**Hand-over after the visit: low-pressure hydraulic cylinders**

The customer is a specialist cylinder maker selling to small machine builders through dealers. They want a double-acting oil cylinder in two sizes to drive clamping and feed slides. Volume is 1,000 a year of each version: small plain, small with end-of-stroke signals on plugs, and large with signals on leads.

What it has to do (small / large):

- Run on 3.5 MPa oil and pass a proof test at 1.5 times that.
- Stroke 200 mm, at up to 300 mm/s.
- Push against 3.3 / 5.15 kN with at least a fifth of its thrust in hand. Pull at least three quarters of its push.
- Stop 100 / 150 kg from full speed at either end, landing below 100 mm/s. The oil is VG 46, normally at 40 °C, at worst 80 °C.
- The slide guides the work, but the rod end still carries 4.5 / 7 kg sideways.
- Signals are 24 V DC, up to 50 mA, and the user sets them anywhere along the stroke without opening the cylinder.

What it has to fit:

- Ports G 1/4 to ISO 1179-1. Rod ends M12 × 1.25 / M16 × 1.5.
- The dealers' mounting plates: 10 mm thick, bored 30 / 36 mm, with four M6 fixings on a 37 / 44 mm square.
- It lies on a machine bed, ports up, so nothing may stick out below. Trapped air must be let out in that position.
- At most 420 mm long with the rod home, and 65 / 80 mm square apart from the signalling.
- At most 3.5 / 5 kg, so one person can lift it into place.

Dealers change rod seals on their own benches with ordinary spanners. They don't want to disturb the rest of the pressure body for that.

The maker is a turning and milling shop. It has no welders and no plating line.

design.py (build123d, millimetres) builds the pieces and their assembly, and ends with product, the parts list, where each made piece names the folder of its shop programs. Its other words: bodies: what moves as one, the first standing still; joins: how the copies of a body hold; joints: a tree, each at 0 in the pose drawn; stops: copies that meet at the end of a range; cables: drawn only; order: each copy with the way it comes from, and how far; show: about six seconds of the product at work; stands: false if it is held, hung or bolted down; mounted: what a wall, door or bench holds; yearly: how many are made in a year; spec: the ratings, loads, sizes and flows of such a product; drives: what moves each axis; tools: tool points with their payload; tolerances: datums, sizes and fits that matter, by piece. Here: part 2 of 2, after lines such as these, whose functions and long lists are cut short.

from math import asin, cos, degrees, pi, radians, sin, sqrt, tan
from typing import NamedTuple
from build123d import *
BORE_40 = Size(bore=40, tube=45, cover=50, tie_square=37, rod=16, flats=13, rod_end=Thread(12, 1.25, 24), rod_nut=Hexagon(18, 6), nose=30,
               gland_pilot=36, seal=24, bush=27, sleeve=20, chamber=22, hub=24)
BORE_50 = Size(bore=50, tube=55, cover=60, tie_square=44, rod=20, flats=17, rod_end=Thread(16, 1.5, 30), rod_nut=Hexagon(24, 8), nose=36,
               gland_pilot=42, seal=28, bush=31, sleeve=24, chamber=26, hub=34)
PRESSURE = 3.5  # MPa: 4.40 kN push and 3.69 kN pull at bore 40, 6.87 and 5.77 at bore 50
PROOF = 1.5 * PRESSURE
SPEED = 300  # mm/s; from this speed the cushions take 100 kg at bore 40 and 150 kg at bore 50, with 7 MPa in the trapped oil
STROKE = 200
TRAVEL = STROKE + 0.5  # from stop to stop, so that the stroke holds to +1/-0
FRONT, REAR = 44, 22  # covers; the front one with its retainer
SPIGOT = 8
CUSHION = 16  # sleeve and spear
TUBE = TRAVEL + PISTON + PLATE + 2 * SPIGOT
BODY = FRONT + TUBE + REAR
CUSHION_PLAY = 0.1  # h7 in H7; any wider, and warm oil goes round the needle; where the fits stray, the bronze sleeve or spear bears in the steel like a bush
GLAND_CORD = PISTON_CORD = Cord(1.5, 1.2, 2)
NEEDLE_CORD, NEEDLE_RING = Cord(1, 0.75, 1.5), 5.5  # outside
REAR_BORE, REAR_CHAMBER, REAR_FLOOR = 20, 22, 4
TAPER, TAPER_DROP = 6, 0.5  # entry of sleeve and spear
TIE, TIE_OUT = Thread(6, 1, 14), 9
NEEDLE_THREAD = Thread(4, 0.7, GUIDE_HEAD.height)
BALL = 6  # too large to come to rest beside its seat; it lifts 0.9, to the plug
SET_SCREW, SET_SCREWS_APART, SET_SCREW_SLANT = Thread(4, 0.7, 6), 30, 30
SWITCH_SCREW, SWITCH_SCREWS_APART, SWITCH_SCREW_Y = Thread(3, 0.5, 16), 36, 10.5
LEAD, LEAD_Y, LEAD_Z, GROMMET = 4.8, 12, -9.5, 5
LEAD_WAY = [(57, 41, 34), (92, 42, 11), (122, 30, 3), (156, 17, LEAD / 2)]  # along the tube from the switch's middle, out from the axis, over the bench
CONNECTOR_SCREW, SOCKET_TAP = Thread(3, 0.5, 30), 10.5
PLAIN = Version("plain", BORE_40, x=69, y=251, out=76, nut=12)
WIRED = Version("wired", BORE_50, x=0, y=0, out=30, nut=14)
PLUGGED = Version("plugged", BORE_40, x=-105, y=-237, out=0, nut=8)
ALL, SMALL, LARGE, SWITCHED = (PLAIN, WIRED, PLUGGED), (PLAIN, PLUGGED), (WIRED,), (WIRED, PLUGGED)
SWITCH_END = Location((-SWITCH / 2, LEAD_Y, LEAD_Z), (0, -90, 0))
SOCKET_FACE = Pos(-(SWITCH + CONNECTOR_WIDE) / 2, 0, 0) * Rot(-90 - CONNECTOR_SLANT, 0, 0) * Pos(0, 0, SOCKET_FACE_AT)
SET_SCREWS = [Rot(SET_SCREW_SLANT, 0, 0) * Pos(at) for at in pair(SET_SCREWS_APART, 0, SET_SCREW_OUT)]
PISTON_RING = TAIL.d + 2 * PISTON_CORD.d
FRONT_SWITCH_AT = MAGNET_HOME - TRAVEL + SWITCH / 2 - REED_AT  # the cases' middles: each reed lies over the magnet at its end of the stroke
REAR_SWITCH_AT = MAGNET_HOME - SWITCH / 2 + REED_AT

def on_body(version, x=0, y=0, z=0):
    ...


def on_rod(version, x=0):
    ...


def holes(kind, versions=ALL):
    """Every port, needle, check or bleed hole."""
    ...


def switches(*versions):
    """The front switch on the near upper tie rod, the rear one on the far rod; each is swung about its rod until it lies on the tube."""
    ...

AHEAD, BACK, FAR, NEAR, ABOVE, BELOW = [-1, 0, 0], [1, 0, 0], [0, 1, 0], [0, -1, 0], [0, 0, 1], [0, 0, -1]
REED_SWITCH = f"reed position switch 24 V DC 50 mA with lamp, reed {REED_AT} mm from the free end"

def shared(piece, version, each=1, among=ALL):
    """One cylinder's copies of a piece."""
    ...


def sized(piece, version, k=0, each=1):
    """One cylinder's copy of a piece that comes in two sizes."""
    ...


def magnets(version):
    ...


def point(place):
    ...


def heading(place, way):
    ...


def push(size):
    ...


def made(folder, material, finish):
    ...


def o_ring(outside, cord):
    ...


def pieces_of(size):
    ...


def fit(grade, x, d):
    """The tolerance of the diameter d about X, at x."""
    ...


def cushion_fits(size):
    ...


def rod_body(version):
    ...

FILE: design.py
def put(copies, way=None, travel=None):
    return {"put": [copies] if isinstance(copies, str) else copies, **({"from": way, "travel": travel} if way else {})}


def group(name, steps, way, travel):
    """Built aside, then brought in."""
    return [{"group": name, "steps": steps}, put(f"@{name}", way, travel)]


def cover_steps(version, k):
    """The front (0) or rear (1) cover with its valves and its O-ring."""
    def own(piece):
        return shared(piece, version, 2)[k]
    end, (check_ring, guide_ring) = ("Front", "Rear")[k], shared("Copper ring", version, 4)[2 * k:2 * k + 2]
    return [put(sized(f"{end} cover", version)),
            put(own("Check ball"), BELOW, 20), put(own("Check spring"), BELOW, 20), put(check_ring, BELOW, 10), put(own("Check plug"), BELOW, 20),
            put(guide_ring, FAR, 10),
            *group(f"{version.name} {end.lower()} needle", [put(own("Needle")), put(own("Needle O-ring"), NEAR, 15), put(own("Needle guide"), FAR, 20)], FAR, 20),
            put(own("Needle lock nut"), FAR, 10), put(own("Bleed screw"), FAR, 20),
            put(sized("Tube O-ring", version, k, 2), (BACK, AHEAD)[k], 10)]


def rod_steps(version):
    return [put(sized("Piston rod", version)), put(sized("Cushion sleeve", version), BACK, 70), put(shared("Piston O-ring", version), BACK, 50),
            put(sized("Piston", version), BACK, 50), *[put(magnet, BACK, 40) for magnet in magnets(version)], put(sized("Magnet plate", version), BACK, 35),
            put(shared("Cushion spear", version), BACK, 25), put(sized("Piston seal", version), AHEAD, 12),
            put(sized("Back-up ring", version, 0, 2), AHEAD, 12), put(sized("Back-up ring", version, 1, 2), BACK, 45), put(sized("Wear strip", version), BACK, 40)]


def gland_steps(version):
    return [put(sized("Gland", version)), put(sized("Rod seal", version), BACK, 25), put(sized("Bush", version), BACK, 20),
            put(sized("Scraper", version), AHEAD, 10), put(sized("Gland O-ring", version), BACK, 10)]


def switch_steps(version, k):
    """The front (0) or rear (1) switch: screwed to its bracket, hooked on the tie rod from outside, and locked."""
    def own(piece, each):
        return shared(piece, version, 2 * each, SWITCHED)[k * each:(k + 1) * each]
    place, n = switches(version)[k], k + 1
    switch = [f"Lead switch-{n}"] if version is WIRED else [f"Plug-in switch-{n}", f"Switch socket-{n}"]
    steps = [put(f"Switch bracket {version.size.bore}-{n}"), put(switch, heading(place, BELOW), 10), put(own("Switch screw", 2), heading(place, BELOW), 25)]
    if version is PLUGGED:
        slant = heading(place * SOCKET_FACE, ABOVE)
        steps += [put(f"Switch plug-{n}", slant, 20), put(f"Switch plug screw-{n}", slant, 35)]
    return [*group(f"{version.name} switch {n}", steps, heading(place, FAR), 30), put(own("Set screw", 2), heading(place * SET_SCREWS[0], ABOVE), 12)]


def cylinder_steps(version):
    name, washers, nuts = version.name, shared("Spring washer", version, 8), shared("Tie-rod nut", version, 8)
    return [*group(f"{name} rear cover", cover_steps(version, 1), ABOVE, 80),
            put(sized("Tube", version), AHEAD, 20),
            *group(f"{name} rod and piston", rod_steps(version), AHEAD, TUBE + 30),
            *group(f"{name} front cover", cover_steps(version, 0), AHEAD, 120 + version.out),
            put(shared("Tie rod", version, 4), BACK, BODY + 20), put(washers[4:], BACK, 15), put(nuts[4:], BACK, 15),
            *group(f"{name} gland", gland_steps(version), AHEAD, 90 + version.out), put(sized("Retainer", version), AHEAD, 80 + version.out),
            put(washers[:4], AHEAD, 15), put(nuts[:4], AHEAD, 15),
            put(sized("Rod nut", version), AHEAD, 30),
            *(switch_steps(version, 0) + switch_steps(version, 1) if version in SWITCHED else [])]


def lead(place, x, way):
    grommet = place * SWITCH_END * Pos(0, 0, GROMMET)
    through = [["frame", [WIRED.x + x + way * along, WIRED.y - way * out, z]] for along, out, z in LEAD_WAY]
    return {"d": LEAD, "finish": "#b9a99a plastic", "through": [["frame", point(grommet), [way, 0, 0]], *through]}


def oil_flows(version):
    """From each port to its side of the piston, clear of the cushions: no narrower than the bore of a G 1/4 fitting."""
    rooms = [on_body(version, x, 0, version.size.bore / 3) for x in (FRONT + 2 * SPIGOT, FRONT + TUBE - 2 * SPIGOT)]
    return [{"of": "oil", "bar": 10 * PRESSURE, "in": point(port * Pos(0, 0, -3)), "out": point(room), "bore": 7} for port, room in zip(holes("port", [version]), rooms)]


product = {
    "name": "Tie-rod cylinders, 3.5 MPa",
    "yearly": 1000,
    "pieces": {
        **pieces_of(BORE_40), **pieces_of(BORE_50),
        "Tie rod": made("tie_rod", "alloy steel 42CrMo4", "zinc steel"),
        "Cushion spear": made("cushion_spear", "phosphor bronze", "bronze"),
        "Needle": made("needle", "free-cutting steel 11SMnPb30", "blackened steel"),
        "Needle guide": made("needle_guide", "free-cutting steel 11SMnPb30", "blackened steel"),
        "Check plug": made("check_plug", "free-cutting steel 11SMnPb30", "blackened steel"),
        "Bleed screw": made("bleed_screw", "free-cutting steel 11SMnPb30", "blackened steel"),
        "Check spring": made("check_spring", "spring steel", "steel"),
        "Tie-rod nut": {"bought": f"ISO4032 M{TIE.d}", "finish": "zinc steel"},
        "Spring washer": {"bought": "spring lock washer M6, DIN 127 B, 6.1 x 11.8 x 1.6", "material": "zinc steel", "finish": "zinc steel", "grams": 0.855},
        "Needle lock nut": {"bought": f"ISO4035 M{NEEDLE_THREAD.d}", "finish": "blackened steel"},
        "Piston O-ring": o_ring(PISTON_RING, PISTON_CORD),
        "Needle O-ring": o_ring(NEEDLE_RING, NEEDLE_CORD),
        "Check ball": {"bought": f"BALL {BALL}"},
        "Copper ring": {"bought": "flat sealing ring DIN 7603 10 x 13.5 x 1, copper, for M10", "material": "copper, annealed", "finish": "copper", "grams": 0.55},
        "Set screw": {"bought": f"ISO4026 M{SET_SCREW.d}x{SET_SCREW.length}", "finish": "blackened steel"},
        "Switch screw": {"bought": f"ISO4762 M{SWITCH_SCREW.d}x{SWITCH_SCREW.length}"},
        "Switch plug screw": {"bought": f"ISO4762 M{CONNECTOR_SCREW.d}x{CONNECTOR_SCREW.length}"},
        "Lead switch": {"bought": f"{REED_SWITCH}, two-core lead", "material": "zinc", "finish": "nickel", "grams": 40},
        "Plug-in switch": {"bought": f"{REED_SWITCH}, two-pin socket", "material": "zinc", "finish": "nickel", "grams": 40},
        "Switch socket": {"bought": f"{REED_SWITCH}, two-pin socket", "material": "PA6", "finish": "#f1ecd2 plastic", "grams": 8,
                          "threads": [{"male": False, "d": CONNECTOR_SCREW.d, "pitch": CONNECTOR_SCREW.pitch,
                                       "from": point(SOCKET_FACE), "to": point(SOCKET_FACE * Pos(0, 0, -SOCKET_TAP))}]},
        "Switch plug": {"bought": "angled two-pole plug 24 V with cord grip", "material": "PA6", "finish": "black plastic", "grams": 18},
    },
    "tolerances": {**cushion_fits(BORE_40), **cushion_fits(BORE_50), "Cushion spear": fit("h7", (CUSHION - TAPER) / 2, REAR_BORE - CUSHION_PLAY)},
    "bodies": {"frame": [], **{f"{v.name} rod": rod_body(v) for v in ALL}},
    "joins": [[*shared("Cushion spear", v), sized("Piston rod", v), "glue"] for v in ALL]  # thread locker
             + [[f"Switch socket-{n}", f"Plug-in switch-{n}", "glue"] for n in (1, 2)],  # the potting resin of a switch that is bought whole
    # Each rod slides by oil, and is free to spin against the friction of its seals.
    "joints": [{"name": v.name, "type": "turn-slide", "on": "frame", "moves": f"{v.name} rod", "at": point(on_body(v)), "axis": AHEAD,
                "range": [-v.out, TRAVEL - v.out]} for v in ALL],
    "stops": [{"joint": f"{v.name}.slide", "at": at - v.out, "between": [sized(piston, v), sized(cover, v)]}
              for v in ALL for at, piston, cover in ((0, "Magnet plate", "Rear cover"), (TRAVEL, "Piston", "Front cover"))],
    # Rated is the push; the pull, on the ring round the rod, is 16 % less
    "drives": [{"joint": f"{v.name}.slide", "by": [sized("Tube", v), sized("Piston", v)], "rated": push(v.size), "peak": push(v.size), "speed": SPEED, "brake": False} for v in ALL],
    # The payload here is the weight that a rod may carry sideways, a hundredth of its thrust. Its real load is along the rod, under "work" and "loads"
    "tools": [{"on": sized("Piston rod", v), "at": point(on_rod(v, -v.size.rod_end.length)), "payload_kg": round(push(v.size) / 981, 1)} for v in ALL],
    # Supply: 24 V DC from the machine's controller, 50 mA at most for each switch. There is no board, motor or brake.
    # Each reed switch closes its two cores to one controller input: the wired ones through their leads, the others through their plugs.
    # The machine's stop button drops its directional valve and unloads its pump
    "cables": [lead(place, x, way) for place, x, way in zip(switches(WIRED), (FRONT_SWITCH_AT, REAR_SWITCH_AT), (1, -1))],
    "order": [step for v in ALL for step in cylinder_steps(v)],
    "show": [{"move": {f"{v.name}.slide": STROKE - v.out for v in ALL}, "seconds": 1.2},
             {"move": {f"{v.name}.slide": -v.out for v in ALL}, "seconds": 1.2},
             *[{"move": {f"{v.name}.slide": STROKE - v.out}, "seconds": 0.9} for v in ALL],
             {"move": {f"{v.name}.slide": 0 for v in ALL}, "seconds": 1.2}],
    # These are the basic style, sold without a mount. In a machine a flange or foot takes the retainer's place, on the same tie rods and nuts
    "stands": False,
    "mounted": [sized("Front cover", v) for v in ALL],
    "spec": {
        "grams": 2 * 2800 + 4100 + 4 * 80,  # an estimate: 2.8 kg at bore 40, 4.1 kg at bore 50, 80 g a switch
        "volts": 24,
        "work": [{"drive": f"{v.name}.slide", "by": "fluid", "out": f"{v.name}.slide", "travel": TRAVEL, "newtons": round(0.75 * push(v.size)), "rated": push(v.size)} for v in ALL],
        "loads": [{"in": sized("Tube", v), "bar": 10 * PROOF} for v in ALL] + [{"joint": f"{v.name}.slide", "newtons": push(v.size)} for v in ALL],
        "mates": [[sized(piece, v), face] for v in (PLAIN, WIRED)
                  for piece, face in (("Front cover", "G1/4"), ("Rear cover", "G1/4"), ("Piston rod", f"M{v.size.rod_end.d}x{v.size.rod_end.pitch}"))],
        "flows": oil_flows(PLAIN) + oil_flows(WIRED),
    },
}
